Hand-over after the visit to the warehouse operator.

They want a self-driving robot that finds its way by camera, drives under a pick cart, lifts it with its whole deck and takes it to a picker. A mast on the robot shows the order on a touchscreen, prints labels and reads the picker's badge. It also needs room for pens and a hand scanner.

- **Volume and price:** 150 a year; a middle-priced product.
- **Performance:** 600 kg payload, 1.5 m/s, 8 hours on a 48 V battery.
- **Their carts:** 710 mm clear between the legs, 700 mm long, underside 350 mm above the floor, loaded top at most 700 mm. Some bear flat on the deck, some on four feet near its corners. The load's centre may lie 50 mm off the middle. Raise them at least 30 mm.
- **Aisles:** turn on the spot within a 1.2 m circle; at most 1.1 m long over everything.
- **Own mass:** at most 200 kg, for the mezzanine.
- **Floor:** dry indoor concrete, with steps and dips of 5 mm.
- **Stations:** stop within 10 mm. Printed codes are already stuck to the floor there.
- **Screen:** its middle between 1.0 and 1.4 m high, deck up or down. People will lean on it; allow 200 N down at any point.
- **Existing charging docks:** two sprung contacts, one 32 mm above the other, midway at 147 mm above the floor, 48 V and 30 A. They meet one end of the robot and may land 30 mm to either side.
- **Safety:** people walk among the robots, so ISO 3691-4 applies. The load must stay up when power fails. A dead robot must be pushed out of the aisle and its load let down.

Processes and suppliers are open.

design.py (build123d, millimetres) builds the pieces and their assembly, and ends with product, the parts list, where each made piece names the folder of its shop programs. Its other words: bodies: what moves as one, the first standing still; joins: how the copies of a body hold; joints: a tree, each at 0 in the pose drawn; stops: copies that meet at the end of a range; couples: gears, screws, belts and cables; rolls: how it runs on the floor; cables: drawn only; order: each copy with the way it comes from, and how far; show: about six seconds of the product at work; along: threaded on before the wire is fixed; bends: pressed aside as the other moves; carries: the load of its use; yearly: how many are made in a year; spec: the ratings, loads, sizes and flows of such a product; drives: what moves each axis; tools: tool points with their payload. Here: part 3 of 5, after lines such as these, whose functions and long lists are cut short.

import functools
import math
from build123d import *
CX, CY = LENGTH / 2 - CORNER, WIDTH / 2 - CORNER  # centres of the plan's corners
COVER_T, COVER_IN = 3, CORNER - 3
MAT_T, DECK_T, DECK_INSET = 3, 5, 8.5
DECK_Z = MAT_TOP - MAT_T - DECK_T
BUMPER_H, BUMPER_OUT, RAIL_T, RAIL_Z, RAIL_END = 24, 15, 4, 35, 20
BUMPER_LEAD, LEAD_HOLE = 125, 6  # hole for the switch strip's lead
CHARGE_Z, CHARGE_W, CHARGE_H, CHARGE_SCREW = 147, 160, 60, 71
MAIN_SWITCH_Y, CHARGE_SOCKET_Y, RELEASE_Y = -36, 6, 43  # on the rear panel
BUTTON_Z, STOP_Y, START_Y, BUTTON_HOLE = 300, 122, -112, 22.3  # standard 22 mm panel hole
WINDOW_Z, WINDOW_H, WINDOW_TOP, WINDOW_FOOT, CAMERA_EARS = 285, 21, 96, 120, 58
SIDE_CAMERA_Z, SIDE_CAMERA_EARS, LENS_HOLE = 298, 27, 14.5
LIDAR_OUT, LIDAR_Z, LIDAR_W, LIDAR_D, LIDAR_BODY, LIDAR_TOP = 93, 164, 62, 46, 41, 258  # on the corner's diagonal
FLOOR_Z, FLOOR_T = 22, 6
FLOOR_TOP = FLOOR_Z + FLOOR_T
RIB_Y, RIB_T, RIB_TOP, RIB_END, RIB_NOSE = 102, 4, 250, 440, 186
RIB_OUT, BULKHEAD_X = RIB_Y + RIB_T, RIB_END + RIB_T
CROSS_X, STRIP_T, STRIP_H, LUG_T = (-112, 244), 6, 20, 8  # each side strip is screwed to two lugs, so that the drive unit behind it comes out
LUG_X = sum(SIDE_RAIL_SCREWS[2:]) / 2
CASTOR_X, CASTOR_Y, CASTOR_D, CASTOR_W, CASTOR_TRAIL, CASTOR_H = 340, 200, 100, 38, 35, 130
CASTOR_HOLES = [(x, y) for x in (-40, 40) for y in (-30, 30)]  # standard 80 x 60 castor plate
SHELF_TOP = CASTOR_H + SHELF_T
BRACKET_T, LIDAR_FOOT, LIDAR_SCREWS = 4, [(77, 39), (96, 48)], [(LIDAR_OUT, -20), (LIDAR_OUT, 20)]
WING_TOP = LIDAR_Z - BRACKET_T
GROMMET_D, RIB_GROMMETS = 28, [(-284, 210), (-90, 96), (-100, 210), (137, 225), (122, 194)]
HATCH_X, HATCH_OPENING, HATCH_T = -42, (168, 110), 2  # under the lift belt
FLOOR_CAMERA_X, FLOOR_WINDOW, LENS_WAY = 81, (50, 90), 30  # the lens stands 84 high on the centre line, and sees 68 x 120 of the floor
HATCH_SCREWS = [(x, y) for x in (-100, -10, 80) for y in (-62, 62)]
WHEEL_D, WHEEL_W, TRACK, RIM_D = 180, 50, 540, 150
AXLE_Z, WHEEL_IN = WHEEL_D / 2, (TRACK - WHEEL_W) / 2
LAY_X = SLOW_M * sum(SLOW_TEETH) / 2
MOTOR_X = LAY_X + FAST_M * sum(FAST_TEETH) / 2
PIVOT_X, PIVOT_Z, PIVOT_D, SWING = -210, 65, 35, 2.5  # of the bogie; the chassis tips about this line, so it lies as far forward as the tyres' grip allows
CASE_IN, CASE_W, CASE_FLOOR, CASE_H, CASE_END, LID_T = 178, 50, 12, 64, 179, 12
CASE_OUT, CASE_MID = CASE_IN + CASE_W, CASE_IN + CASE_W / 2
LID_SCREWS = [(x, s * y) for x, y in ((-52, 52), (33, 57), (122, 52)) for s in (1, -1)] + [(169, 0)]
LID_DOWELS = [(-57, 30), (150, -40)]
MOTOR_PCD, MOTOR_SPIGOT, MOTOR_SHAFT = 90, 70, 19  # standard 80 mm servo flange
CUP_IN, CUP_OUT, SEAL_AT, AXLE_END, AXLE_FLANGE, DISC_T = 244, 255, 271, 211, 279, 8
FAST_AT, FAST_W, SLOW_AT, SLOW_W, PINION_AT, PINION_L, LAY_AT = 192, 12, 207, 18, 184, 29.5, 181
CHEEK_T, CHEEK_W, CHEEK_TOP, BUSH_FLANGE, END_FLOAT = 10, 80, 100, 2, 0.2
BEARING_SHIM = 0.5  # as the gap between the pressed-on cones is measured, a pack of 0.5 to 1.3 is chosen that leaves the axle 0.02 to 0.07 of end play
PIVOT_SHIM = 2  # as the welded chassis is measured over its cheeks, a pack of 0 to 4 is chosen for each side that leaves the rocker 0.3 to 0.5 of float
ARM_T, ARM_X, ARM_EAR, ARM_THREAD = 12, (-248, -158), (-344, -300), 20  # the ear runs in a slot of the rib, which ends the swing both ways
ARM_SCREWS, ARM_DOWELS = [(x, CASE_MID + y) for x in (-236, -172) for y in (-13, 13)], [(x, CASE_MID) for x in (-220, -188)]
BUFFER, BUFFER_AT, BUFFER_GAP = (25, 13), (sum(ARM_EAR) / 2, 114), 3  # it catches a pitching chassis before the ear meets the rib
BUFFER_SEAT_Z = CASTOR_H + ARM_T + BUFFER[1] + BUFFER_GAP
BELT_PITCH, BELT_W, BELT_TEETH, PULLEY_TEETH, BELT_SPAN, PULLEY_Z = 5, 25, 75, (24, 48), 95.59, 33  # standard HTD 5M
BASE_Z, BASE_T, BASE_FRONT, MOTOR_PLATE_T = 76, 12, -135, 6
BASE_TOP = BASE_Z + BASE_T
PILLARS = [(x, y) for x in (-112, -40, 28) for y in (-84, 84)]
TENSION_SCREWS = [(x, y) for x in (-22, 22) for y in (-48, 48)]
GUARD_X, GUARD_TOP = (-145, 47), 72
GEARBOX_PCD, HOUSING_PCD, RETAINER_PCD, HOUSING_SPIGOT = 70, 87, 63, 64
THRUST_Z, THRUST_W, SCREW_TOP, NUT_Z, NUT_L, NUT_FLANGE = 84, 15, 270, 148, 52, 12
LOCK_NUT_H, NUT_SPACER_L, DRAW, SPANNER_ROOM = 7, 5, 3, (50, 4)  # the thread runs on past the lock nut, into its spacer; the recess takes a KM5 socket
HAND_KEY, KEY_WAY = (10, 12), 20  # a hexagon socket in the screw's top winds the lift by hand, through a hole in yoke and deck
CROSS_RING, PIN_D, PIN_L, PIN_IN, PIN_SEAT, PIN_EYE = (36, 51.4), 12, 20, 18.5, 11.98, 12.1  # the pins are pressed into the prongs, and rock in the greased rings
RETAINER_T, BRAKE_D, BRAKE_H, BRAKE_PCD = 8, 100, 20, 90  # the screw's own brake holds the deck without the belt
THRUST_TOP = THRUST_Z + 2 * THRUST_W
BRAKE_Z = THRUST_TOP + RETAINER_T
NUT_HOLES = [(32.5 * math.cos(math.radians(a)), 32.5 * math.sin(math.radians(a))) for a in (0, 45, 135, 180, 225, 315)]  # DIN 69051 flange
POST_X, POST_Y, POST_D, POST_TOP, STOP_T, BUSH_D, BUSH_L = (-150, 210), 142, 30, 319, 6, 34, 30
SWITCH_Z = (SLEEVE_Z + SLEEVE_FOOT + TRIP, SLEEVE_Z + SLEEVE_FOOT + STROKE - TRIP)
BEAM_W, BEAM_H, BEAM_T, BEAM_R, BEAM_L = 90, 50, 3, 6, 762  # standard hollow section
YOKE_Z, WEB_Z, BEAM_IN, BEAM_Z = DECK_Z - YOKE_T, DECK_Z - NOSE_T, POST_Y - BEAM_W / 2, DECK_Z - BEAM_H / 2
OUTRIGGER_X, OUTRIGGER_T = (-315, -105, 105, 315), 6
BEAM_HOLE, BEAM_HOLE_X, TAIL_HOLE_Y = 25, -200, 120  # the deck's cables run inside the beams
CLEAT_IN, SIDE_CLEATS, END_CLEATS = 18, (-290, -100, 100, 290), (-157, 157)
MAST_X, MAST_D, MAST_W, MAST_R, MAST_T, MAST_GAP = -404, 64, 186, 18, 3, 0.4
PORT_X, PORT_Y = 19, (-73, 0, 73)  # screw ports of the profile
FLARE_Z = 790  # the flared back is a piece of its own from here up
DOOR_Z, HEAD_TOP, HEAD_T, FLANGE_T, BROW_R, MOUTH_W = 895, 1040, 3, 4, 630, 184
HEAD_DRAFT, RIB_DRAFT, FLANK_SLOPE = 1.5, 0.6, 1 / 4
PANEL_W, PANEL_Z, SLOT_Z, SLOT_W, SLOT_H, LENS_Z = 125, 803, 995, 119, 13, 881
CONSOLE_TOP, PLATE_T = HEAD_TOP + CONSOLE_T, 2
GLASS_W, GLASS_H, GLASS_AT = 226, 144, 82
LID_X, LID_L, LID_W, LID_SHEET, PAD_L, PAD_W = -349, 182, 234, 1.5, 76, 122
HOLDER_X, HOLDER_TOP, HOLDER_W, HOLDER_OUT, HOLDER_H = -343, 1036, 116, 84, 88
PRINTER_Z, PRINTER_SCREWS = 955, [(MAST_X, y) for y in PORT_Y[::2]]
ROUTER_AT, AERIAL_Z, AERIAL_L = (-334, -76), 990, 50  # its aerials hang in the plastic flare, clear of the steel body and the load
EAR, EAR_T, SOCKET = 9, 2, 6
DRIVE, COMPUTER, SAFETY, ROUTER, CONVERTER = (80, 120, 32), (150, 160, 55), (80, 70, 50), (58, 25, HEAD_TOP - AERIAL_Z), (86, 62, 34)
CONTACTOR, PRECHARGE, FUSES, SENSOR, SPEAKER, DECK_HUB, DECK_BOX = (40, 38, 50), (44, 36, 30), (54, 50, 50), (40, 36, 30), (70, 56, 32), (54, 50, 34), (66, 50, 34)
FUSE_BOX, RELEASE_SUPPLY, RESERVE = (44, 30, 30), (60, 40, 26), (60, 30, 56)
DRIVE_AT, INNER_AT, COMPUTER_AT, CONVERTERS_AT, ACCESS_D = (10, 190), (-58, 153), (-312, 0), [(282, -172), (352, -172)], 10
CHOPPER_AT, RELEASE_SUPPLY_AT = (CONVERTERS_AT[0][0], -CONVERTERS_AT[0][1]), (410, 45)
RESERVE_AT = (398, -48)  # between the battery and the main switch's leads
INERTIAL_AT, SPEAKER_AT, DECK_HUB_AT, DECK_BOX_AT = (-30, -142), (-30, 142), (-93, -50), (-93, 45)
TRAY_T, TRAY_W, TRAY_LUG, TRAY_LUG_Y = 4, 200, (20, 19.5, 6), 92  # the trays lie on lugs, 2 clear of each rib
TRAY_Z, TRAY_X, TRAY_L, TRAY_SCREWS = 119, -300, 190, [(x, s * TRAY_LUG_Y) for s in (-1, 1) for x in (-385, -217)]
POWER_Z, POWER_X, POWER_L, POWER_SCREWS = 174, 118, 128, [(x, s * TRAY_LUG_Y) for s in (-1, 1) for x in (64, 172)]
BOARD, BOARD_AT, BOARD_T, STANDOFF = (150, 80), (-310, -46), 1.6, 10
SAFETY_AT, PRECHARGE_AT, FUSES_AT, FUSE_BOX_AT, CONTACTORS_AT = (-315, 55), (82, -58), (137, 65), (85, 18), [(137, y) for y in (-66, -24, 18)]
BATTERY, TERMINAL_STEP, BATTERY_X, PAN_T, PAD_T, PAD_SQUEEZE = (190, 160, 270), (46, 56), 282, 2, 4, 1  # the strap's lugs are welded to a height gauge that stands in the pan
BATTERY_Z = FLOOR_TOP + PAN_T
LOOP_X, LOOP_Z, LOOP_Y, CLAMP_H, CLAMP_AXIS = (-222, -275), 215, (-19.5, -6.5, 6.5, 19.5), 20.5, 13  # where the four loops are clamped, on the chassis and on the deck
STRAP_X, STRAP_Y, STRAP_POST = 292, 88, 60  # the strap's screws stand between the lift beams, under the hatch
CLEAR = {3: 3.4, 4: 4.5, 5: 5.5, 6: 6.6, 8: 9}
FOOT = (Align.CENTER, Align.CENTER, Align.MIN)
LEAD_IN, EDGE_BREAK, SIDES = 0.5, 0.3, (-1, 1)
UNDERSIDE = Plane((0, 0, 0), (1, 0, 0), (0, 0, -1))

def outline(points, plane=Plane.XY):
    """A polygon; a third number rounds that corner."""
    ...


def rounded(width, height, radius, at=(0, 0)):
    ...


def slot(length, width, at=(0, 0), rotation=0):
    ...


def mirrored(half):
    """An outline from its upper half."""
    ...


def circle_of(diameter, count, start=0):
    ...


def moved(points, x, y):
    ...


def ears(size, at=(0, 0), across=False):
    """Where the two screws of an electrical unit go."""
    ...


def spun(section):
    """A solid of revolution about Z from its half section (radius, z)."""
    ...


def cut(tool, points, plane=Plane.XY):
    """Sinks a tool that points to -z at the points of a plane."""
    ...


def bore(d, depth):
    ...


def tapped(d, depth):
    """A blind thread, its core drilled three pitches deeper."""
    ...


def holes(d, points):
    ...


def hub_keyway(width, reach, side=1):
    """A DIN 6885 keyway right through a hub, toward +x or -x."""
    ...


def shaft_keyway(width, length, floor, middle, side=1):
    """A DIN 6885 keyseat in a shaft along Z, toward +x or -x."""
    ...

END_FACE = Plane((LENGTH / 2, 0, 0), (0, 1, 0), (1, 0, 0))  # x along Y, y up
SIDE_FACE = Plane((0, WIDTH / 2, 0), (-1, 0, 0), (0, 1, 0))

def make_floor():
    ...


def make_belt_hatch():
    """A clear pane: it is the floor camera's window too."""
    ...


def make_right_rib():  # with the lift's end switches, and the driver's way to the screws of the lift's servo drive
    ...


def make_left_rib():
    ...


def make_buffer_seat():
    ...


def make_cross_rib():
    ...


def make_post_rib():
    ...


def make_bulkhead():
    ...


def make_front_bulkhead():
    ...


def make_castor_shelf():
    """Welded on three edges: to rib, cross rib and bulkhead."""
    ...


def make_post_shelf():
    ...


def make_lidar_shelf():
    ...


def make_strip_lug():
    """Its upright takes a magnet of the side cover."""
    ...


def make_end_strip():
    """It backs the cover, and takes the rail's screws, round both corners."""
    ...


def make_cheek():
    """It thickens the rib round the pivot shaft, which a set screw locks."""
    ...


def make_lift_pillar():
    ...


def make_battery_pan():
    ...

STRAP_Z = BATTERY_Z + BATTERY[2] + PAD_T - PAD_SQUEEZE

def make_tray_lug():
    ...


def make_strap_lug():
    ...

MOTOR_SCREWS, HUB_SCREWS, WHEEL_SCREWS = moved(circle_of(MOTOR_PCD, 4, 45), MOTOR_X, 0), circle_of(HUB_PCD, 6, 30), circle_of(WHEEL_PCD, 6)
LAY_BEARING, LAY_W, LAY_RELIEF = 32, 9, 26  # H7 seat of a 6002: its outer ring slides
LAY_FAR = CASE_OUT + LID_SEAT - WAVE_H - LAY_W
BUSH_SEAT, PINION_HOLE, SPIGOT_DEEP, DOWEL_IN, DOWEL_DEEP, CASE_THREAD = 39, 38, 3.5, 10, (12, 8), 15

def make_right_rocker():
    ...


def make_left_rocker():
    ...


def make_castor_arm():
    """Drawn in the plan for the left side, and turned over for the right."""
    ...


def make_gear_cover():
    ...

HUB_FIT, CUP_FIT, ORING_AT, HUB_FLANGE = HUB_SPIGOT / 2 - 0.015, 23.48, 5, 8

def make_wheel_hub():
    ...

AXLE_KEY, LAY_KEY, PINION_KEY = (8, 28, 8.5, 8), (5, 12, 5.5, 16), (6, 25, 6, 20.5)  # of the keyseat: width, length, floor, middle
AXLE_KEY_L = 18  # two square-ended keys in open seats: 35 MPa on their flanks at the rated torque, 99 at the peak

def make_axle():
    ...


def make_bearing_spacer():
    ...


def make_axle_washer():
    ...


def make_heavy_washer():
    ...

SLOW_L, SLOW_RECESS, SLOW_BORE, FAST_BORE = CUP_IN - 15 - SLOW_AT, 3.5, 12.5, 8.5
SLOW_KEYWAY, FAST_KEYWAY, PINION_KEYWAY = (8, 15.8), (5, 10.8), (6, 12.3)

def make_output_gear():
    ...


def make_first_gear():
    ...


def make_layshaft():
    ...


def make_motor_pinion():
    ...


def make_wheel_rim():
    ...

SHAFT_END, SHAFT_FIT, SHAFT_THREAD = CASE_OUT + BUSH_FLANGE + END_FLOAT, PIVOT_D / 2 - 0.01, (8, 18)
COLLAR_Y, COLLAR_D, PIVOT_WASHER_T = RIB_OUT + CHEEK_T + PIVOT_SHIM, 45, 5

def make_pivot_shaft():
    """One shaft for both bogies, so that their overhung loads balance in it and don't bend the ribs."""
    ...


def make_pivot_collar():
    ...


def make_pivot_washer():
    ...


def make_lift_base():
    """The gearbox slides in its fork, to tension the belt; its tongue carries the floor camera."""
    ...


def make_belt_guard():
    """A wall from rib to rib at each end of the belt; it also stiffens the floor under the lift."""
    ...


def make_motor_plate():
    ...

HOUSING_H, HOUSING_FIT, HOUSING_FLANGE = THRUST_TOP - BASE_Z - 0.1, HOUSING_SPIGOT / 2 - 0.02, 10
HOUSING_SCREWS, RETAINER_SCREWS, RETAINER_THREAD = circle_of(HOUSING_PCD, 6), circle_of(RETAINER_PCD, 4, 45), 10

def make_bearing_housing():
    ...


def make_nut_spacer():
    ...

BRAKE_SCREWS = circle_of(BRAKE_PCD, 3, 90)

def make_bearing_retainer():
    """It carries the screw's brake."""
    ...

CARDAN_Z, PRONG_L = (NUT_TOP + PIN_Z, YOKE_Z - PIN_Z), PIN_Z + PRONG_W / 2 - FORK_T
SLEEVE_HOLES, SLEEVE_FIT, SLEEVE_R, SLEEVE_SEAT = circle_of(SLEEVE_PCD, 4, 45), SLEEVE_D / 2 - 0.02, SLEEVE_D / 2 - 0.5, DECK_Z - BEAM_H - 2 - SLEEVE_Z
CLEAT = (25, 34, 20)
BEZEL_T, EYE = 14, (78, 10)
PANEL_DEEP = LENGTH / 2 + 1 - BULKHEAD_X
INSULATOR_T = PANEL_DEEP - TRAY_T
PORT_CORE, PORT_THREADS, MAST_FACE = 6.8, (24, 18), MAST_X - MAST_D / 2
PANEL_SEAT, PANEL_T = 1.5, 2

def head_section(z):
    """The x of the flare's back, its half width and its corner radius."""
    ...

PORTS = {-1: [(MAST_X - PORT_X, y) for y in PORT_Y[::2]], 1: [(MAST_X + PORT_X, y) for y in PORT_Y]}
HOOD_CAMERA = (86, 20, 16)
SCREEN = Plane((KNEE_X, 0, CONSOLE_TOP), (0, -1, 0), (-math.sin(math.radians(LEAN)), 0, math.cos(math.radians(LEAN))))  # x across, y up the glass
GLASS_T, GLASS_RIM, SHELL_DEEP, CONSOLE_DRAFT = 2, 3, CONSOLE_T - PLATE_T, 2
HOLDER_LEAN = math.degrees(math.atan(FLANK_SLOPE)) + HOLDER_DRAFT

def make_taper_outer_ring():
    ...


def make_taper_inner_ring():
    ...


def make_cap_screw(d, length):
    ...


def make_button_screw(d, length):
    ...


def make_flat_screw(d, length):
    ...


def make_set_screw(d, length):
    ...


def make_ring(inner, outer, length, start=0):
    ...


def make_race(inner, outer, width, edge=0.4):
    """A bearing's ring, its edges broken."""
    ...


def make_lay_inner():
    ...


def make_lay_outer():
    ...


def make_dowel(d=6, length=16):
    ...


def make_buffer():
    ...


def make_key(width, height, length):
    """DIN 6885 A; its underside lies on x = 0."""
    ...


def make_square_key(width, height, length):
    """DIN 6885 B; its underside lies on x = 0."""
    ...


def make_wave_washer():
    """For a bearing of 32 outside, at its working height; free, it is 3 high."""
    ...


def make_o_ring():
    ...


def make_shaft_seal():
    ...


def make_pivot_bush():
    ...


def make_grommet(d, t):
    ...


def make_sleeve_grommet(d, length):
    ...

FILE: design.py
def make_loop_clamp():
    with BuildPart() as clamp:
        extrude(rounded(12, 52, 2), CLAMP_H)
        Hole(CLEAR[4] / 2)
        cut(bore(5, 12), [(y, CLAMP_AXIS) for y in LOOP_Y], Plane.YZ.offset(6))
    return clamp.part


# ---- Bought: running gear
CASTOR_PLATE_T, CASTOR_AXLE = 5, (-CASTOR_TRAIL, 0, CASTOR_D / 2 - CASTOR_H)


def make_castor_plate():
    with BuildPart() as plate:
        with BuildSketch():
            RectangleRounded(100, 85, 8)
            holes(CLEAR[8], CASTOR_HOLES)
        extrude(amount=-CASTOR_PLATE_T)
        add(bore(64, 10))
        add(spun([(0, 0), (13.1, 0), (13.1, -4), (8.1, -4), (8.1, -10), (0, -10)]), mode=Mode.SUBTRACT)
    return plate.part


def make_castor_fork():
    x, _, z = CASTOR_AXLE
    with BuildPart() as fork:
        add(spun([(0, -1), (13, -1), (13, -3.95), (8, -3.95), (8, -10), (32, -10), (32, -20), (0, -20)]))
        leg = [(20, -19), (-20, -19), (x - 15, z), (x - 8, z - 14, 8), (x + 12, z - 14, 8), (20, -40, 20)]
        for y in (-CASTOR_W / 2 - 0.5, CASTOR_W / 2 + 4):
            extrude(outline(leg, Plane.XZ.offset(-y)), 3.5, dir=(0, -1, 0))
        with Locations(Pos(*CASTOR_AXLE) * Rot(90, 0, 0)):
            Cylinder(6, CASTOR_W + 8.6)
    return fork.part


def make_castor_wheel():
    r, w = CASTOR_D / 2, CASTOR_W / 2
    return spun(mirrored([(6.05, w), (16, w), (19, 8), (35, 8), (38, w), (r - 4, w), (r, w - 5)]))


def make_tyre():
    with BuildPart() as tyre:
        revolve(outline([(RIM_D / 2, 0, 0.8), (WHEEL_D / 2, 0, 5), (WHEEL_D / 2, WHEEL_W, 5), (RIM_D / 2, WHEEL_W, 0.8)], Plane.XZ))
    return tyre.part


MOTOR_L, MOTOR_FLANGE, MOTOR_PLUG = 165, 8, (10, 48, -56)


def make_drive_motor():
    """Its flange lies on z = 0, its case below."""
    with BuildPart() as motor:
        with BuildSketch():
            RectangleRounded(80, 80, 7)
            holes(CLEAR[6], circle_of(MOTOR_PCD, 4, 45))
        extrude(amount=-MOTOR_FLANGE)
        extrude(outline(mirrored([(40, 14), (14, 40), (-14, 40), (-40, 14)])), -MOTOR_L + 55, dir=(0, 0, 1))
        add(spun([(0, 3), (MOTOR_SPIGOT / 2 - 0.5, 3), (MOTOR_SPIGOT / 2 - 0.02, 2.5), (MOTOR_SPIGOT / 2 - 0.02, 0), (38, 0), (38, 30 - MOTOR_L), (33, 30 - MOTOR_L), (33, -MOTOR_L), (0, -MOTOR_L)]))
        with Locations((0, MOTOR_PLUG[1] - 1, MOTOR_PLUG[2])):  # plug for power, brake and encoder
            Box(2 * MOTOR_PLUG[0], 16, 20)
        add(spun([(0, 3), (12.1, 3), (12.1, -20), (20.1, -20), (20.1, -100), (0, -100)]), mode=Mode.SUBTRACT)
    return motor.part


def make_drive_rotor():
    collar, end = PINION_AT - CASE_IN, 35
    with BuildPart() as rotor:
        add(spun([(0, -99.9), (20, -99.9), (20, -20.1), (12, -20.1), (12, collar), (MOTOR_SHAFT / 2 - 0.005, collar), (MOTOR_SHAFT / 2 - 0.005, end - 0.5), (9, end), (0, end)]))
        shaft_keyway(*PINION_KEY)
        cut(tapped(6, 15), [(0, 0, end)])
    return rotor.part


# ---- Bought: lift drive
GEARMOTOR_L, GEARMOTOR_SHAFT = 195, 39
GEARMOTOR_SOCKET = ((-27 - SOCKET, 0, GEARMOTOR_L - 14), (-1, 0, 0))
SMALL_KEY, LARGE_KEY, BRAKE_KEY = (5, 25, 4, 55.5 - BASE_Z), (6, 28, 6.5, 55), (8, 22, 8.5, BRAKE_Z + 6)
PULLEY_FACE, PULLEY_FLANGE = BELT_W + 2, 1.5
PULLEY_TOP = PULLEY_Z + PULLEY_FACE + 2 * PULLEY_FLANGE
PULLEY_R = [n * BELT_PITCH / (2 * math.pi) for n in PULLEY_TEETH]
BELT_LEAN = math.asin((PULLEY_R[0] - PULLEY_R[1]) / BELT_SPAN)
BELT_RUN, BELT_LAND, BELT_BACK = BELT_SPAN * math.cos(BELT_LEAN), 0.57, 1.17


def make_lift_gearmotor():
    with BuildPart() as motor:
        extrude(rounded(60, 60, 6), 62)
        extrude(outline(mirrored([(30, 18), (18, 30), (-18, 30), (-30, 18)])), GEARMOTOR_L - 28, dir=(0, 0, 1))
        Cylinder(27, GEARMOTOR_L, align=FOOT)
        sockets([GEARMOTOR_SOCKET], 16)
        add(bore(50, 3))
        add(spun([(0, -3), (8.6, -3), (8.6, 10), (20.1, 10), (20.1, 30), (0, 30)]), mode=Mode.SUBTRACT)
        cut(tapped(5, 10), circle_of(GEARBOX_PCD, 4, 45), UNDERSIDE)
    return motor.part


def make_lift_output():
    with BuildPart() as shaft:
        add(spun([(0, -GEARMOTOR_SHAFT), (7, -GEARMOTOR_SHAFT), (7, -7), (8.5, -7), (8.5, 10.1), (20, 10.1), (20, 29.9), (0, 29.9)]))
        shaft_keyway(*SMALL_KEY)
    return shaft.part


def on_belt(s, h):
    """The point s along the loop, clockwise from the top of the small pulley, and h outside the pitch line."""
    (r1, r2), a = PULLEY_R, BELT_LEAN
    if s < BELT_RUN:
        return (r1 + h) * math.sin(a) + s * math.cos(a), (r1 + h) * math.cos(a) - s * math.sin(a)
    s -= BELT_RUN
    if s < r2 * (math.pi - 2 * a):
        return BELT_SPAN + (r2 + h) * math.sin(a + s / r2), (r2 + h) * math.cos(a + s / r2)
    s -= r2 * (math.pi - 2 * a)
    if s < BELT_RUN:
        return BELT_SPAN + (r2 + h) * math.sin(a) - s * math.cos(a), -(r2 + h) * math.cos(a) - s * math.sin(a)
    t = a - math.pi / 2 - (s - BELT_RUN) / r1
    return (r1 + h) * math.cos(t), (r1 + h) * math.sin(t)


def make_belt():
    tooth = [(-1.4, 0), (-0.7, 1.7), (0.7, 1.7), (1.4, 0)]
    inside = [on_belt((k + 0.5) * BELT_PITCH + u, -BELT_LAND - deep) for k in range(BELT_TEETH) for u, deep in tooth]
    small, large = on_belt(0, BELT_BACK), on_belt(BELT_RUN, BELT_BACK)
    with BuildPart() as belt:
        with BuildSketch():
            with BuildLine():
                Line(small, large)
                ThreePointArc(large, (BELT_SPAN + PULLEY_R[1] + BELT_BACK, 0), (large[0], -large[1]))
                Line((large[0], -large[1]), (small[0], -small[1]))
                ThreePointArc((small[0], -small[1]), (-PULLEY_R[0] - BELT_BACK, 0), small)
            make_face()
            Polygon(*inside[::-1], align=None, mode=Mode.SUBTRACT)
        extrude(amount=BELT_W / 2, both=True)
    return belt.part


def make_pulley(k, shaft, keyway, hub, screw):
    teeth, rim = PULLEY_TEETH[k], PULLEY_R[k] - BELT_LAND
    x, y = on_belt((BELT_TEETH - 0.5 if k == 0 else BELT_TEETH // 2 - 0.5) * BELT_PITCH, 0)
    height = PULLEY_TOP - PULLEY_Z
    with BuildPart() as pulley:
        with BuildSketch():
            Circle(rim)
            with PolarLocations(rim, teeth, math.degrees(math.atan2(y, x - k * BELT_SPAN))):
                Ellipse(2.2, 1.65, mode=Mode.SUBTRACT)
        extrude(amount=height)
        with Locations((0, 0, 0), (0, 0, height - PULLEY_FLANGE)):
            Cylinder(rim + 2.5, PULLEY_FLANGE, align=FOOT)
        Cylinder(hub[0] / 2, height + hub[1], align=FOOT)
        Hole(shaft / 2)
        hub_keyway(*keyway)
        cut(bore(screw, hub[0] / 2), [(0, height + hub[1] / 2)], Plane.YZ.offset(hub[0] / 2))
    return pulley.part


SMALL_HUB, LARGE_HUB = (28, 6), (45, 8)
SCREW_THREAD, THREAD_END, SCREW_SHOULDER = PULLEY_TOP + LARGE_HUB[1], THRUST_Z - NUT_SPACER_L + DRAW, BRAKE_Z + BRAKE_H


def make_ball_screw():
    with BuildPart() as screw:
        add(spun([(0, PULLEY_Z), (10, PULLEY_Z), (10, SCREW_THREAD), (12.5, SCREW_THREAD), (12.5, THREAD_END), (12.506, THREAD_END), (12.506, SCREW_SHOULDER), (16, SCREW_SHOULDER), (16, SCREW_TOP - 1.5), (14.5, SCREW_TOP), (0, SCREW_TOP)]))
        shaft_keyway(*LARGE_KEY)
        shaft_keyway(*BRAKE_KEY)
        with BuildSketch(Plane.XY.offset(SCREW_TOP)):
            RegularPolygon(HAND_KEY[0] / 2, 6, major_radius=False)
        extrude(amount=-HAND_KEY[1], mode=Mode.SUBTRACT)
    return screw.part


BRAKE_SOCKET = ((0, -BRAKE_D / 2 - SOCKET, 14), (0, -1, 0))


def make_brake_body():
    with BuildPart() as brake:
        add(spun([(20, 0), (BRAKE_D / 2, 0), (BRAKE_D / 2, BRAKE_H - 1), (BRAKE_D / 2 - 1, BRAKE_H), (20, BRAKE_H), (20, 8), (39, 8), (39, 3), (20, 3)]))
        cut(bore(CLEAR[4], BRAKE_H), BRAKE_SCREWS, Plane.XY.offset(BRAKE_H))
        sockets([BRAKE_SOCKET], 7)
    return brake.part


def make_brake_rotor():
    """Its steel hub stands between the screw's shoulder and the upper bearing."""
    with BuildPart() as rotor:
        add(spun([(12.52, -RETAINER_T), (18, -RETAINER_T), (18, 3.05), (38, 3.05), (38, 7.95), (18, 7.95), (18, BRAKE_H), (12.52, BRAKE_H)]))
        hub_keyway(*SLOW_KEYWAY)
    return rotor.part


def make_ball_nut():
    with BuildPart() as nut:
        with BuildSketch(Plane.XY.offset(NUT_L)):
            Circle(40)
            Rectangle(80, 62, mode=Mode.INTERSECT)
            holes(CLEAR[8], NUT_HOLES)
        extrude(amount=-NUT_FLANGE)
        Cylinder(25, NUT_L, align=FOOT)
        Hole(16)
    return nut.part


def make_lock_nut():
    with BuildPart() as nut:
        add(spun([(12.5, 0), (19, 0), (19, 5), (16, LOCK_NUT_H), (12.5, LOCK_NUT_H)]))
        with PolarLocations(19, 4):
            Box(4, 5, 20, mode=Mode.SUBTRACT)
    return nut.part


THRUST_BALLS, THRUST_BALL = 19.25, 3.9


def make_thrust_inner():
    with BuildPart() as inner:
        add(make_race(25, 33.5, THRUST_W, 0.6))
        with Locations(*[(x, y, THRUST_W / 2) for x, y in circle_of(2 * THRUST_BALLS, 12)]):
            Sphere(THRUST_BALL)
    return inner.part


def make_thrust_outer():
    with BuildPart() as outer:
        add(make_race(44, 52, THRUST_W, 0.6))
        with Locations((0, 0, THRUST_W / 2)):
            Torus(THRUST_BALLS, THRUST_BALL + 0.04, mode=Mode.SUBTRACT)
    return outer.part


# ---- Bought: electrics. A socket is (point of its mouth, way out) in its unit's frame.
def side_sockets(size, count, pitch, way=1, rows=(0.5,)):
    return [(((k - (count - 1) / 2) * pitch, way * (size[1] / 2 + SOCKET), row * size[2]), (0, way, 0)) for row in rows for k in range(count)]


def top_sockets(size, xs, ys):
    return [((x, y, size[2] + SOCKET), (0, 0, 1)) for y in ys for x in xs]


DRIVE_SOCKETS, COMPUTER_SOCKETS = side_sockets(DRIVE, 2, 40) + side_sockets(DRIVE, 2, 40, -1), side_sockets(COMPUTER, 8, 17)
SAFETY_SOCKETS, ROUTER_SOCKETS = top_sockets(SAFETY, (-27, -9, 9, 27), (-22, 0, 22)), top_sockets(ROUTER, (-12, 0, 12), (0,))
CONVERTER_SOCKETS, SENSOR_SOCKETS = top_sockets(CONVERTER, (-22, 22), (0,)), top_sockets(SENSOR, (0,), (0,))
CONTACTOR_SOCKETS, PRECHARGE_SOCKETS = top_sockets(CONTACTOR, (-12, 12), (0,)) + top_sockets(CONTACTOR, (0,), (11,)), top_sockets(PRECHARGE, (-12, 12), (0,))
FUSE_SOCKETS = top_sockets(FUSES, (-20, -7, 7, 20), (-13, 13)) + [((-FUSES[0] / 2 - SOCKET, y, 32), (-1, 0, 0)) for y in (-19.5, -6.5, 6.5, 19.5)]
FUSE_SOCKETS += [((-15, FUSES[1] / 2 + SOCKET, 16), (0, 1, 0))] + top_sockets(FUSES, (20,), (0,))
FUSE_BOX_SOCKETS, RESERVE_SOCKETS = top_sockets(FUSE_BOX, (-16, 16), (0,)), top_sockets(RESERVE, (0,), (0,))
SUPPLY_SOCKETS = top_sockets(RELEASE_SUPPLY, (-18, 18), (0,)) + top_sockets(RELEASE_SUPPLY, (0,), (12,))
HUB_SOCKETS, BOX_SOCKETS = side_sockets(DECK_HUB, 4, 12, -1, (0.25, 0.75)), side_sockets(DECK_BOX, 5, 12, -1, (0.25, 0.75))
SPEAKER_SOCKETS = top_sockets(SPEAKER, (-26,), (0,))

BATTERY_SOCKETS = top_sockets((*BATTERY[:2], BATTERY[2] - TERMINAL_STEP[1]), (-72,), (-60, -20, 20, 60))  # data, plus, charging port, minus
TERMINAL_STUD, TERMINAL_FUSE = 16, (26, 22, 20)
LIDAR_SOCKET = ((-LIDAR_D / 2 - 0.5, 0, 12), (-1, 0, 0))


def sockets(places, d=10):
    add([bore(d, SOCKET + 3).moved(Plane(at, z_dir=way).location) for at, way in places])


def electrical_unit(size, places, fins=0):
    """A case with two ears and its keyed sockets."""
    with BuildPart(mode=Mode.PRIVATE) as unit:
        extrude(rounded(size[0], size[1], 4), size[2])
        with BuildSketch():
            RectangleRounded(size[0] + 2 * EAR + 12, 24, 4)
            holes(CLEAR[4], ears(size))
        extrude(amount=EAR_T)
        if fins:
            with Locations(*[((k - (fins - 1) / 2) * 8, 0, size[2]) for k in range(fins)]):
                Box(5, size[1], 12, mode=Mode.SUBTRACT)
        sockets(places)
    return unit.part


HANGER_T = 4  # the tapped ears by which router and printer hang from the console plate
ROUTER_EARS = ears(ROUTER, (0, ROUTER_AT[1] - PORT_Y[0]))


def make_router():
    with BuildPart() as router:
        extrude(rounded(*ROUTER[:2], 4), ROUTER[2])
        with BuildSketch():
            RectangleRounded(ROUTER[0] + 2 * EAR + 9, 20, 4)
            holes(4, ROUTER_EARS)
        extrude(amount=HANGER_T)
        with Locations(*[(s * 24, 0, ROUTER[2]) for s in SIDES]):
            Cylinder(4.5, AERIAL_L, align=FOOT)
        sockets(ROUTER_SOCKETS)
    return router.part


def make_speaker():
    with BuildPart() as speaker:
        add(electrical_unit(SPEAKER, SPEAKER_SOCKETS))
        cut(spun([(0, 0), (24, 0), (9, -8), (0, -6)]), [(7, 0, SPEAKER[2])])
    return speaker.part


def make_floor_camera():
    with BuildPart() as camera:
        add(electrical_unit(SENSOR, SENSOR_SOCKETS))
        add(bore(18, 4))
    return camera.part


def make_fuse_box():
    with BuildPart() as box:
        add(electrical_unit(FUSE_BOX, FUSE_BOX_SOCKETS))
        with Locations(*[(x, 0, FUSE_BOX[2]) for x in (-7, 0, 7)]):  # the blade fuses
            Box(5, 19, 9, align=FOOT)
    return box.part


def make_battery():
    """Its terminals stand on a step, and its handle is sunk into its top."""
    with BuildPart() as battery:
        extrude(rounded(*BATTERY[:2], 6), BATTERY[2])
        chamfer(battery.edges().group_by(Axis.Z)[0], 2.5)
        with Locations((-BATTERY[0] / 2, 0, BATTERY[2])):
            Box(2 * TERMINAL_STEP[0], BATTERY[1], 2 * TERMINAL_STEP[1], mode=Mode.SUBTRACT)
        extrude(Plane.XY.offset(BATTERY[2]) * rounded(110, 66, 10, (15, 0)), -30, mode=Mode.SUBTRACT)
        extrude(Plane.XY.offset(BATTERY[2]) * rounded(116, 18, 2, (15, 0)), -8)
        sockets(BATTERY_SOCKETS, 16)
        with Locations(BATTERY_SOCKETS[1][0]):
            Cylinder(4, TERMINAL_STUD, align=FOOT)
    return battery.part


def make_main_fuse():
    with BuildPart() as fuse:
        extrude(rounded(*TERMINAL_FUSE[:2], 3), 11)
        Cylinder(9, TERMINAL_FUSE[2], align=FOOT)
        cut(bore(8, TERMINAL_STUD + 2), [(0, 0)], UNDERSIDE)
    return fuse.part


def make_charge_plug():
    """The plug of the charging lead, with its blade fuse; it is pushed over the battery's port."""
    with BuildPart() as plug:
        extrude(Plane.XY.offset(-SOCKET) * rounded(*TERMINAL_FUSE[:2], 3), TERMINAL_FUSE[2])
        cut(bore(16, SOCKET), [(0, 0)])
        with Locations((-9, 0, TERMINAL_FUSE[2] - SOCKET)):
            Box(5, 19, 5, align=FOOT)
    return plug.part


def make_lidar():
    top = LIDAR_TOP - LIDAR_Z
    with BuildPart() as lidar:
        extrude(rounded(LIDAR_D, LIDAR_W, 10), LIDAR_BODY)
        chamfer(lidar.edges().group_by(Axis.Z)[-1], 1)
        add(spun([(0, LIDAR_BODY - 2), (22, LIDAR_BODY - 2), (22, LIDAR_BODY + 8), (21, LIDAR_BODY + 9), (23, top - 9), (23.5, top - 9), (23.5, top - 1), (22.5, top), (0, top)]))
        sockets([LIDAR_SOCKET])
        cut(tapped(4, 8), moved(LIDAR_SCREWS, -LIDAR_OUT, 0), UNDERSIDE)
    return lidar.part


SWITCH_L, SWITCH_FACE = 40, POST_Y - SLEEVE_R - 2


def make_limit_switch():
    return spun([(0, 0), (6, 0), (6, 6 - SWITCH_L), (4, 6 - SWITCH_L), (4, -SWITCH_L), (0, -SWITCH_L)])


STOP_DEEP, STOP_TRAVEL, START_DEEP = 44, 4, 32


def make_stop_body():
    return spun([(0, -18), (11, -18), (11, 0), (14.5, 0), (14.5, 7), (13, 8), (8.1, 8), (8.1, 2 - STOP_TRAVEL), (0, 2 - STOP_TRAVEL)])


def make_stop_head():
    with BuildPart() as head:
        revolve(outline([(0, 2), (8, 2), (8, 8 + STOP_TRAVEL), (18.5, 8 + STOP_TRAVEL, 1), (18.5, 25, 5), (8, 28), (0, 28.5)], Plane.XZ))
    return head.part


def make_stop_contacts():
    with BuildPart() as contacts:
        extrude(Plane.XY.offset(-12) * rounded(30, 28, 2), 12 - STOP_DEEP)
        cut(bore(22, 6), [(0, 0, -12)])
    return contacts.part


def make_start_button():
    return spun([(0, -START_DEEP), (9, -START_DEEP), (9, -16), (11, -16), (11, 0), (12.5, 0), (12.5, 1), (11, 2), (8.5, 2), (8.5, 1), (8, 1), (8, 2), (0, 2.4)])


MAIN_SOCKETS, PLUG_DEEP = [((x, -19 - SOCKET, -27), (0, -1, 0)) for x in (-10, 10)], 24
SWITCH_ROTOR = [(0, 2), (11, 2), (11, 3.9), (9.5, 3.9)]


def make_switch_body():
    """Bezel and barrel of a rotary switch for a 22 mm hole; its groove keeps the rotor in."""
    return spun([(0, -18), (11, -18), (11, 0), (15, 0), (15, 7), (13.5, 8), (9.6, 8), (9.6, 4), (11.1, 4), (11.1, 2), (0, 2)])


def make_main_knob():
    with BuildPart() as knob:
        add(spun(SWITCH_ROTOR + [(9.5, 8.5), (20, 8.5), (20, 11), (19, 12), (0, 12)]))
        extrude(Plane.XY.offset(12) * slot(40, 10, rotation=90), 13)
        cut(bore(6, 10), [(0, 18.5)], Plane.YZ.offset(5))  # for a padlock
    return knob.part


def make_main_contacts():
    with BuildPart() as contacts:
        extrude(Plane.XY.offset(-12) * rounded(40, 38, 3), -30)
        cut(bore(22, 6), [(0, 0, -12)])
        sockets(MAIN_SOCKETS, 14)
    return contacts.part


def make_release_lock():
    with BuildPart() as lock:
        add(spun(SWITCH_ROTOR + [(9.5, 9), (9, 9.5), (0, 9.5)]))
        extrude(Plane.XY.offset(9.5) * slot(9, 2.2, rotation=90), -6, mode=Mode.SUBTRACT)
    return lock.part


def make_charge_socket():
    return spun([(0, -PLUG_DEEP), (9, -PLUG_DEEP), (9, -16), (11, -16), (11, 0), (14, 0), (14, 3), (12.5, 3), (12.5, 13), (11.5, 14), (0, 14)])


DEPTH_CAMERA, SIDE_CAMERA, LENS_BODY = (90, 22, 20), (34, 24, 18), (20, 20, 12)


def back_socket(size, x=0, y=0):
    return (x, y, -size[2] - SOCKET), (0, 0, -1)


DEPTH_SOCKET, HOOD_SOCKET = back_socket(DEPTH_CAMERA, 20, 4), back_socket(HOOD_CAMERA, 32.5)


def make_depth_camera():
    """Its ears lie on z = 0, its glass looks along +z."""
    with BuildPart() as camera:
        extrude(rounded(*DEPTH_CAMERA[:2], 6), -DEPTH_CAMERA[2])
        extrude(slot(*EYE), BEZEL_T - 5)
        with BuildSketch():
            with Locations((0, 8)):
                RectangleRounded(2 * CAMERA_EARS + 9, 9, 3)
            holes(3.2, [(s * CAMERA_EARS, 8) for s in (1, -1)])
        extrude(amount=-EAR_T)
        sockets([DEPTH_SOCKET], 7)
    return camera.part


def make_side_camera():
    with BuildPart() as camera:
        extrude(rounded(*SIDE_CAMERA[:2], 3), -SIDE_CAMERA[2])
        sockets([back_socket(SIDE_CAMERA)], 7)
        with BuildSketch():
            SlotOverall(2 * SIDE_CAMERA_EARS + 10, 10)
            holes(3, [(s * SIDE_CAMERA_EARS, 0) for s in (1, -1)])
        extrude(amount=-5)
        Cylinder(7, COVER_T + 0.5, align=FOOT)
    return camera.part


def make_lens_camera():
    with BuildPart() as camera:
        extrude(rounded(*LENS_BODY[:2], 2), -LENS_BODY[2])
        sockets([back_socket(LENS_BODY)], 7)
        add(spun([(0, 0), (7, 0), (7, 3), (5.5, 3), (5, 2), (0, 2.6)]))
    return camera.part


def make_hood_camera():
    with BuildPart() as camera:
        extrude(rounded(*HOOD_CAMERA[:2], 2), -HOOD_CAMERA[2])
        sockets([HOOD_SOCKET], 7)
    return camera.part


PANEL_SOCKETS = [((x, -35 - SOCKET, -16), (0, -1, 0)) for x in (-45, -15, 15, 45)]


def make_touch_panel():
    with BuildPart() as panel:
        extrude(rounded(GLASS_W + 2 * GLASS_RIM, GLASS_H + 2 * GLASS_RIM, 3.5), -GLASS_T)
        extrude(rounded(GLASS_W, GLASS_H, 3), -8)
        extrude(rounded(120, 70, 3), -22)
        sockets(PANEL_SOCKETS)
    return panel.part


READER_T, READER_CASE = 9, (88, 130)  # the case hangs under the lid between the spars, 2 clear of each
READER_SOCKET = ((READER_CASE[0] / 2 + SOCKET, 30, -READER_T / 2), (1, 0, 0))


def make_card_reader():
    with BuildPart() as reader:
        extrude(rounded(PAD_L, PAD_W, 4), LID_SHEET + 0.3)
        extrude(rounded(*READER_CASE, 5), -READER_T)
        sockets([READER_SOCKET], 7)
    return reader.part


PRINTER = (-431, -345, 62, HEAD_TOP - PRINTER_Z)  # front, back, half width, height
PRINTER_SOCKETS = [((PRINTER[1] + SOCKET, y, 25), (1, 0, 0)) for y in (15, 40)]


def make_label_printer():
    front, back, half, height = PRINTER
    with BuildPart() as printer:
        extrude(outline([(front, 0), (back, 0), (back, height, 25), (front, height, 6)], Plane.XZ), half, both=True)
        with BuildSketch(Plane.XY.offset(height)):
            with Locations((PRINTER_SCREWS[0][0], 0)):
                RectangleRounded(20, 2 * PRINTER_SCREWS[1][1] + 14, 4)
            holes(4, PRINTER_SCREWS)
        extrude(amount=-HANGER_T)
        with Locations((front, 0, SLOT_Z - PRINTER_Z)):
            Box(12, SLOT_W - 6, 3, mode=Mode.SUBTRACT)
        sockets(PRINTER_SOCKETS)
    return printer.part


# ---- Places. The right side (-y) and the front (-x) come first.
HALF_TURN, QUARTER, OVER = Rot(0, 0, 180), Rot(0, 0, 90), Rot(180, 0, 0)
ENDS = [HALF_TURN, Location()]
UNITS = [Pos(0, 0, AXLE_Z) * Rot(-90 * s, 0, 0) for s in SIDES]
CORNERS = [(sx, sy) for sx in SIDES for sy in SIDES]
CASTORS = [Pos(sx * CASTOR_X, sy * CASTOR_Y, CASTOR_H) for sx, sy in CORNERS]
SHELVES = [Pos(0, 0, SHELF_TOP) * OVER, Pos(0, 0, CASTOR_H)]
CROSS_RIBS = [Plane((CROSS_X[sx > 0] + (sx - sy) * RIB_T / 2, 0, 0), (0, sy, 0), (sy, 0, 0)).location for sx, sy in CORNERS]
OUTRIGGERS = [Plane((x - s * OUTRIGGER_T / 2, 0, 0), (0, s, 0), (s, 0, 0)).location for s in SIDES for x in OUTRIGGER_X]
PIN_WAYS = [(0, -1, 0), (0, 1, 0), (-1, 0, 0), (1, 0, 0)]  # of each joint: two in the fork, two in the tube
CARDAN_PINS = [Plane(Vector(0, 0, z) + Vector(way) * PIN_IN, z_dir=way).location for z in CARDAN_Z for way in PIN_WAYS]
LIDAR_FEET = [end * Pos(CX, CY, WING_TOP) * Rot(0, 0, 45) for end in ENDS]
LIDARS = [foot * Pos(LIDAR_OUT, 0, BRACKET_T) for foot in LIDAR_FEET]
END_FACES, SIDE_FACES = [end * END_FACE.location for end in ENDS], [end * SIDE_FACE.location for end in ENDS]
CHARGE, SWITCH_PANEL = [face * Pos(0, CHARGE_Z, 1 - deep) for face, deep in zip(END_FACES, (INSULATOR_T, PANEL_DEEP))]
MAIN_SWITCH, CHARGE_SOCKET, RELEASE = [SWITCH_PANEL * Pos(y, 0, COVER_T) for y in (MAIN_SWITCH_Y, CHARGE_SOCKET_Y, RELEASE_Y)]
CLEATS = [Pos(x, s * (CY + COVER_IN - CLEAT[0] / 2), DECK_Z - CLEAT[2] / 2) * Rot(0, 0, 90 * s) for s in SIDES for x in SIDE_CLEATS]
CLEATS += [Pos(s * (CX + COVER_IN - CLEAT[0] / 2), y, DECK_Z - CLEAT[2] / 2) * Rot(0, 0, 90 - 90 * s) for s in SIDES for y in END_CLEATS]
GEARMOTOR, SCREW_BRAKE, BATTERY_PLACE = Pos(-BELT_SPAN, 0, BASE_Z), Pos(0, 0, BRAKE_Z), Pos(BATTERY_X, 0, BATTERY_Z)
TRAY, POWER = Pos(0, 0, TRAY_Z + TRAY_T), Pos(0, 0, POWER_Z + TRAY_T)
IO_BOARD, ROUTER_PLACE = TRAY * Pos(*BOARD_AT, STANDOFF), Pos(*ROUTER_AT, HEAD_TOP) * OVER
MAIN_FUSE, CHARGE_PLUG = [BATTERY_PLACE * Pos(*at) for at, _ in BATTERY_SOCKETS[1:3]]
TRAY_LUGS = [Pos(x, 0, z - TRAY_LUG[2]) * ENDS[y > 0] for z, screws in ((TRAY_Z, TRAY_SCREWS), (POWER_Z, POWER_SCREWS)) for x, y in screws]
DRIVE_MOTORS = [unit * Pos(MOTOR_X, 0, CASE_IN) * turn for unit, turn in zip(UNITS, (Location(), HALF_TURN))]


def upright(side, inner, t):
    """A plate drawn from the side, its inner face that far from the mid-plane."""
    return Pos(0, inner + t if side > 0 else -inner, 0) * Rot(90, 0, 0)


def beside(side, x, z, out):
    """A frame that far from the mid-plane, whose z points outward."""
    return Pos(x, side * out, z) * Rot(-90 * side, 0, 0)


def athwart(x, z=0):
    """A plate drawn from the rear, its front face at x."""
    return Plane((x, 0, z), (0, 1, 0), (1, 0, 0)).location


def on_rib(side, at, inward=False):
    way = -side if inward else side
    return Plane((at[0], side * (RIB_Y if inward else RIB_OUT), at[1]), (0, 0, -way), (0, way, 0)).location


def spread(frames, points, z, turn=Location()):
    return [frame * Pos(p[0], p[1], z) * turn for frame in frames for p in points]


HERE = [Location()]
ELECTRICS = {  # name: size, places
    "Wheel servo drive": (DRIVE, [on_rib(s, DRIVE_AT) for s in SIDES]),
    "Lift servo drive": (DRIVE, [on_rib(1, INNER_AT, True)]),
    "Speaker": (SPEAKER, [Pos(*SPEAKER_AT, FLOOR_TOP)]),
    "Computer": (COMPUTER, [Pos(*COMPUTER_AT, FLOOR_TOP) * QUARTER]),
    "Inertial unit": (SENSOR, [Pos(*INERTIAL_AT, FLOOR_TOP)]),
    "Floor camera": (SENSOR, [Pos(FLOOR_CAMERA_X, 0, BASE_TOP) * QUARTER]),
    "Converter 12 V": (CONVERTER, [Pos(*CONVERTERS_AT[1], SHELF_TOP) * QUARTER]),
    "Converter 24 V": (CONVERTER, [Pos(*CONVERTERS_AT[0], SHELF_TOP) * QUARTER]),
    "Brake chopper": (CONVERTER, [Pos(*CHOPPER_AT, SHELF_TOP) * QUARTER]),
    "Release converter": (RELEASE_SUPPLY, [Pos(*RELEASE_SUPPLY_AT, FLOOR_TOP) * QUARTER]),
    "Reserve battery": (RESERVE, [Pos(*RESERVE_AT, FLOOR_TOP) * QUARTER]),
    "Safety controller": (SAFETY, [TRAY * Pos(*SAFETY_AT)]),
    "Contactor": (CONTACTOR, [POWER * Pos(*at) for at in CONTACTORS_AT]),
    "Precharge relay": (PRECHARGE, [POWER * Pos(*PRECHARGE_AT) * QUARTER]),
    "Fuse block": (FUSES, [POWER * Pos(*FUSES_AT)]),
    "Fuse box": (FUSE_BOX, [POWER * Pos(*FUSE_BOX_AT) * QUARTER]),
    "Deck hub": (DECK_HUB, [Pos(*DECK_HUB_AT, DECK_Z) * QUARTER * OVER]),
    "Deck box": (DECK_BOX, [Pos(*DECK_BOX_AT, DECK_Z) * QUARTER * OVER]),
}
AT = {name: places for name, (_, places) in ELECTRICS.items()}
UNIT_SCREWS = [(name, place) for name, (size, places) in ELECTRICS.items() for place in spread(places, ears(size), EAR_T)]
LIMIT_SWITCHES = [beside(-1, POST_X[0], z, SWITCH_FACE) for z in SWITCH_Z]
STOPS, STARTS = spread(END_FACES, [(STOP_Y, BUTTON_Z)], 0), spread(END_FACES, [(START_Y, BUTTON_Z)], 0)
DEPTH_CAMERAS, SIDE_CAMERAS = spread(END_FACES, [(0, WINDOW_Z)], -BEZEL_T), spread(SIDE_FACES, [(0, SIDE_CAMERA_Z)], -COVER_T)
LENS_CAMERA = Plane((MAST_FACE + PANEL_SEAT, 0, LENS_Z), (0, -1, 0), (-1, 0, 0)).location
LID, GLASS = Pos(LID_X, 0, CONSOLE_TOP - LID_SHEET), SCREEN.location * Pos(0, GLASS_AT, -HEAD_T)
FLANK = head_section(HOLDER_TOP)[1] - (HOLDER_X - MAST_X) * math.tan(math.radians(HEAD_DRAFT)) + 0.1
HOLDERS = [Pos(HOLDER_X, s * FLANK, HOLDER_TOP) * Rot(0, 0, 90 - s * (90 + HEAD_DRAFT)) * Rot(-HOLDER_LEAN, 0, 0) for s in SIDES]
LOOP_CLAMPS = [Pos(LOOP_X[0], 0, LOOP_Z - CLAMP_AXIS), Pos(LOOP_X[1], 0, DECK_Z) * OVER]
LIMITERS = spread(HERE, PORTS[-1], DOOR_Z) + spread(HERE, PORTS[1], FLARE_Z)


def copies(piece, places):
    return [place * piece for place in places]


def in_units(piece, x, z, turn=Location()):
    return copies(piece, spread(UNITS, [(x, 0)], z, turn))


if __name__ == "__main__":
    taper_cups = [unit * Pos(0, 0, z) * turn for unit in UNITS for z, turn in ((CUP_IN, OVER), (CUP_OUT, Location()))]
    lay_bearings = [unit * Pos(LAY_X, 0, z) for unit in UNITS for z in (LAY_AT, LAY_FAR)]
    thrust_bearings = [Pos(0, 0, THRUST_Z + k * THRUST_W) for k in (0, 1)]
    pivot_ends = [beside(s, PIVOT_X, PIVOT_Z, SHAFT_END) for s in SIDES]
    side_rails, buffers = spread(SIDE_FACES, [(0, RAIL_Z)], 0), [(BUFFER_AT[0], s * BUFFER_AT[1]) for s in SIDES]
    radial, deck_top = Rot(0, 90, 0), DECK_Z + DECK_T
    assembly = Compound(children=[
        Pos(0, 0, FLOOR_Z) * make_floor(),  # Floor-1
        upright(-1, RIB_Y, RIB_T) * make_right_rib(),  # Right rib-1
        upright(1, RIB_Y, RIB_T) * make_left_rib(),  # Left rib-1
        *copies(make_post_rib(), CROSS_RIBS[:2]),  # Post rib
        *copies(make_cross_rib(), CROSS_RIBS[2:]),  # Cross rib
        HALF_TURN * athwart(RIB_END) * make_front_bulkhead(),  # Front bulkhead-1
        athwart(RIB_END) * make_bulkhead(),  # Bulkhead-1
        *copies(make_post_shelf(), SHELVES),  # Post shelf
        *copies(make_castor_shelf(), SHELVES),  # Castor shelf
        *copies(make_lidar_shelf(), spread(ENDS, [(0, 0)], WING_TOP - RIB_T)),  # Lidar shelf
        *copies(make_strip_lug(), spread(SIDE_FACES, [(s * LUG_X, FLOOR_TOP) for s in SIDES], -COVER_T - STRIP_T - LUG_T)),  # Strip lug
        *copies(make_end_strip(), ENDS),  # End strip
        *copies(make_cheek(), [upright(s, RIB_OUT, CHEEK_T) for s in SIDES]),  # Cheek
        *copies(make_lift_pillar(), spread(HERE, PILLARS, FLOOR_TOP)),  # Lift pillar
        Pos(BATTERY_X, 0, FLOOR_TOP) * make_battery_pan(),  # Battery pan-1
        *copies(make_belt_guard(), [athwart(x) for x in GUARD_X]),  # Belt guard
        *copies(make_tray_lug(), TRAY_LUGS),  # Tray lug
        *copies(make_strap_lug(), [Pos(STRAP_X, 0, STRAP_Z - STRAP_POST - TRAY_LUG[2]) * turn for turn in ENDS]),  # Strap lug
        *copies(make_buffer_seat(), spread(HERE, buffers, BUFFER_SEAT_Z)),  # Buffer seat
        *copies(make_grommet(GROMMET_D, RIB_T), [beside(s, x, z, RIB_Y) for s in SIDES for x, z in RIB_GROMMETS] + spread([athwart(BEAM_L / 2, BEAM_Z)], [(s * TAIL_HOLE_Y, 0) for s in SIDES], 0)),  # Grommet
        *copies(make_sleeve_grommet(LEAD_HOLE, STRIP_T), spread(END_FACES, [(BUMPER_LEAD, RAIL_Z)], -COVER_T - STRIP_T)),  # Lead bush
        *copies(make_castor_plate(), CASTORS),  # Castor plate
        *copies(make_castor_fork(), CASTORS),  # Castor fork
        *copies(make_castor_wheel(), [castor * Pos(*CASTOR_AXLE) * Rot(90, 0, 0) for castor in CASTORS]),  # Castor wheel
        *copies(make_cap_screw(8, 12), spread(CASTORS, CASTOR_HOLES, -CASTOR_PLATE_T, OVER)),  # Castor screw

        UNITS[0] * Pos(0, 0, CASE_IN) * make_right_rocker(),  # Right rocker-1
        UNITS[1] * Pos(0, 0, CASE_IN) * make_left_rocker(),  # Left rocker-1
        *copies(make_castor_arm(), [Pos(0, 0, CASTOR_H + ARM_T) * OVER, Pos(0, 0, CASTOR_H)]),  # Castor arm
        *copies(make_cap_screw(8, 30), [Pos(x, s * y, CASTOR_H + ARM_T) for s in SIDES for x, y in ARM_SCREWS]),  # Arm screw
        *copies(make_dowel(), [Pos(x, s * y, CASTOR_H - DOWEL_IN) for s in SIDES for x, y in ARM_DOWELS]),  # Arm dowel
        *copies(make_buffer(), spread(HERE, buffers, CASTOR_H + ARM_T)),  # Buffer
        *in_units(make_gear_cover(), 0, CASE_OUT),  # Gear cover
        *copies(make_flat_screw(6, 25), spread(UNITS, LID_SCREWS, CASE_OUT + LID_T)),  # Gear cover screw
        *copies(make_dowel(), spread(UNITS, LID_DOWELS, CASE_OUT - DOWEL_IN)),  # Dowel
        *in_units(make_wheel_hub(), 0, CASE_OUT),  # Wheel hub
        *in_units(make_o_ring(), 0, CASE_OUT + ORING_AT),  # Hub O-ring
        *copies(make_cap_screw(6, 20), spread(UNITS, HUB_SCREWS, CASE_OUT + LID_T + HUB_FLANGE)),  # Hub screw
        *copies(make_taper_outer_ring(), taper_cups),  # Taper cup
        *copies(make_taper_inner_ring(), taper_cups),  # Taper cone
        *in_units(make_bearing_spacer(), 0, CUP_IN),  # Bearing spacer
        *in_units(make_ring(25.1, 30, BEARING_SHIM), 0, CUP_OUT - BEARING_SHIM),  # Bearing shim
        *in_units(make_shaft_seal(), 0, SEAL_AT),  # Axle seal
        *in_units(make_axle(), 0, AXLE_END),  # Axle
        *copies(make_square_key(8, 7, AXLE_KEY_L), [unit * turn * Pos(AXLE_KEY[2], 0, AXLE_END) for unit in UNITS for turn in ENDS]),  # Axle key
        *in_units(make_output_gear(), 0, SLOW_AT),  # Output gear
        *in_units(make_axle_washer(), 0, SLOW_AT + SLOW_RECESS, OVER),  # Axle washer
        *in_units(make_cap_screw(8, 20), 0, SLOW_AT + SLOW_RECESS - 4, OVER),  # Axle screw
        *in_units(make_wheel_rim(), 0, WHEEL_IN),  # Wheel rim
        *in_units(make_tyre(), 0, WHEEL_IN),  # Tyre
        *copies(make_flat_screw(6, 16), spread(UNITS, WHEEL_SCREWS, WHEEL_IN + WHEEL_W)),  # Wheel screw
        *in_units(make_layshaft(), LAY_X, LAY_AT),  # Layshaft
        *in_units(make_key(5, 5, LAY_KEY[1]), LAY_X + LAY_KEY[2], LAY_AT + LAY_KEY[3]),  # Layshaft key
        *in_units(make_first_gear(), LAY_X, FAST_AT),  # First gear
        *copies(make_lay_inner(), lay_bearings),  # Layshaft bearing inner
        *copies(make_lay_outer(), lay_bearings),  # Layshaft bearing outer
        *in_units(make_wave_washer(), LAY_X, LAY_FAR + LAY_W),  # Wave washer
        *copies(make_drive_motor(), DRIVE_MOTORS),  # Drive motor
        *in_units(make_drive_rotor(), MOTOR_X, CASE_IN),  # Drive rotor
        *in_units(make_key(6, 6, PINION_KEY[1]), MOTOR_X + PINION_KEY[2], CASE_IN + PINION_KEY[3]),  # Pinion key
        *in_units(make_motor_pinion(), MOTOR_X, PINION_AT),  # Motor pinion
        *copies(make_heavy_washer(), spread(UNITS, [(MOTOR_X, 0)], PINION_AT + PINION_L) + spread([GEARMOTOR], TENSION_SCREWS, -MOTOR_PLATE_T, OVER)),  # Heavy washer
        *in_units(make_cap_screw(6, 16), MOTOR_X, PINION_AT + PINION_L + 3),  # Pinion screw
        *copies(make_cap_screw(6, 20), spread(UNITS, MOTOR_SCREWS, CASE_IN - MOTOR_FLANGE, OVER)),  # Motor screw
        *copies(make_pivot_bush(), [beside(s, PIVOT_X, PIVOT_Z, y) * turn for s in SIDES for y, turn in ((CASE_IN, OVER), (CASE_OUT, Location()))]),  # Pivot bush
        beside(1, PIVOT_X, PIVOT_Z, 0) * make_pivot_shaft(),  # Pivot shaft-1
        *copies(make_set_screw(5, 16), [Pos(PIVOT_X, s * (RIB_OUT + CHEEK_T / 2), PIVOT_Z + SHAFT_FIT + 16) for s in SIDES]),  # Pivot set screw
        *copies(make_ring(PIVOT_D + 0.1, COLLAR_D, PIVOT_SHIM), [beside(s, PIVOT_X, PIVOT_Z, COLLAR_Y - PIVOT_SHIM) for s in SIDES]),  # Pivot shim
        *copies(make_pivot_collar(), [beside(s, PIVOT_X, PIVOT_Z, COLLAR_Y) for s in SIDES]),  # Pivot collar
        *copies(make_pivot_washer(), pivot_ends),  # Pivot washer
        *copies(make_cap_screw(8, 20), spread(pivot_ends, [(0, 0)], PIVOT_WASHER_T)),  # Pivot screw

        Pos(0, 0, BASE_Z) * make_lift_base(),  # Lift base-1
        *copies(make_cap_screw(8, 25), spread(HERE, PILLARS, BASE_TOP)),  # Pillar screw
        Pos(0, 0, BASE_Z) * make_bearing_housing(),  # Bearing housing-1
        *copies(make_cap_screw(6, 20), spread(HERE, HOUSING_SCREWS, BASE_TOP + HOUSING_FLANGE)),  # Housing screw
        *copies(make_thrust_outer(), thrust_bearings),  # Thrust bearing outer
        *copies(make_thrust_inner(), thrust_bearings),  # Thrust bearing inner
        Pos(0, 0, THRUST_TOP) * make_bearing_retainer(),  # Bearing retainer-1
        *copies(make_flat_screw(5, 16), spread(HERE, RETAINER_SCREWS, BRAKE_Z)),  # Retainer screw
        SCREW_BRAKE * make_brake_body(),  # Screw brake body-1

        SCREW_BRAKE * make_brake_rotor(),  # Screw brake rotor-1
        Pos(BRAKE_KEY[2], 0, BRAKE_KEY[3]) * make_key(8, 7, BRAKE_KEY[1]),  # Brake key-1
        *copies(make_cap_screw(4, 25), spread([SCREW_BRAKE], BRAKE_SCREWS, BRAKE_H)),  # Brake screw
        make_ball_screw(),  # Ball screw-1
        Pos(0, 0, NUT_Z) * make_ball_nut(),  # Ball nut-1
        Pos(0, 0, THRUST_Z - NUT_SPACER_L) * make_nut_spacer(),  # Nut spacer-1
        Pos(0, 0, THRUST_Z - NUT_SPACER_L - LOCK_NUT_H) * make_lock_nut(),  # Lock nut-1
        Pos(LARGE_KEY[2], 0, LARGE_KEY[3]) * make_key(6, 6, LARGE_KEY[1]),  # Screw key-1
        Pos(0, 0, PULLEY_Z) * make_pulley(1, 20, (6, 12.8), LARGE_HUB, 5),  # Large pulley-1
        Pos(LARGE_KEY[2] + 16, 0, PULLEY_TOP + LARGE_HUB[1] / 2) * radial * make_set_screw(5, 10),  # Large set screw-1
        GEARMOTOR * make_lift_gearmotor(),  # Lift gearmotor-1
        GEARMOTOR * make_lift_output(),  # Lift output-1
        GEARMOTOR * Pos(SMALL_KEY[2], 0, SMALL_KEY[3]) * make_key(5, 5, SMALL_KEY[1]),  # Gearmotor key-1
        Pos(-BELT_SPAN, 0, PULLEY_Z) * make_pulley(0, 14, (5, 9.3), SMALL_HUB, 4),  # Small pulley-1
        Pos(SMALL_KEY[2] + 10 - BELT_SPAN, 0, PULLEY_TOP + SMALL_HUB[1] / 2) * radial * make_set_screw(4, 5),  # Small set screw-1
        Pos(-BELT_SPAN, 0, (PULLEY_Z + PULLEY_TOP) / 2) * make_belt(),  # Lift belt-1
        GEARMOTOR * Pos(0, 0, -MOTOR_PLATE_T) * make_motor_plate(),  # Motor plate-1
        *copies(make_cap_screw(5, 12), spread([GEARMOTOR], circle_of(GEARBOX_PCD, 4, 45), -MOTOR_PLATE_T, OVER)),  # Gearmotor screw
        *copies(make_cap_screw(6, 20), spread([GEARMOTOR], TENSION_SCREWS, -MOTOR_PLATE_T - 3, OVER)),  # Tension screw
        Pos(0, 0, FLOOR_Z - HATCH_T) * make_belt_hatch(),  # Belt hatch-1
        *copies(make_button_screw(4, 6), spread(HERE, HATCH_SCREWS, FLOOR_Z - HATCH_T, OVER)),  # Hatch screw
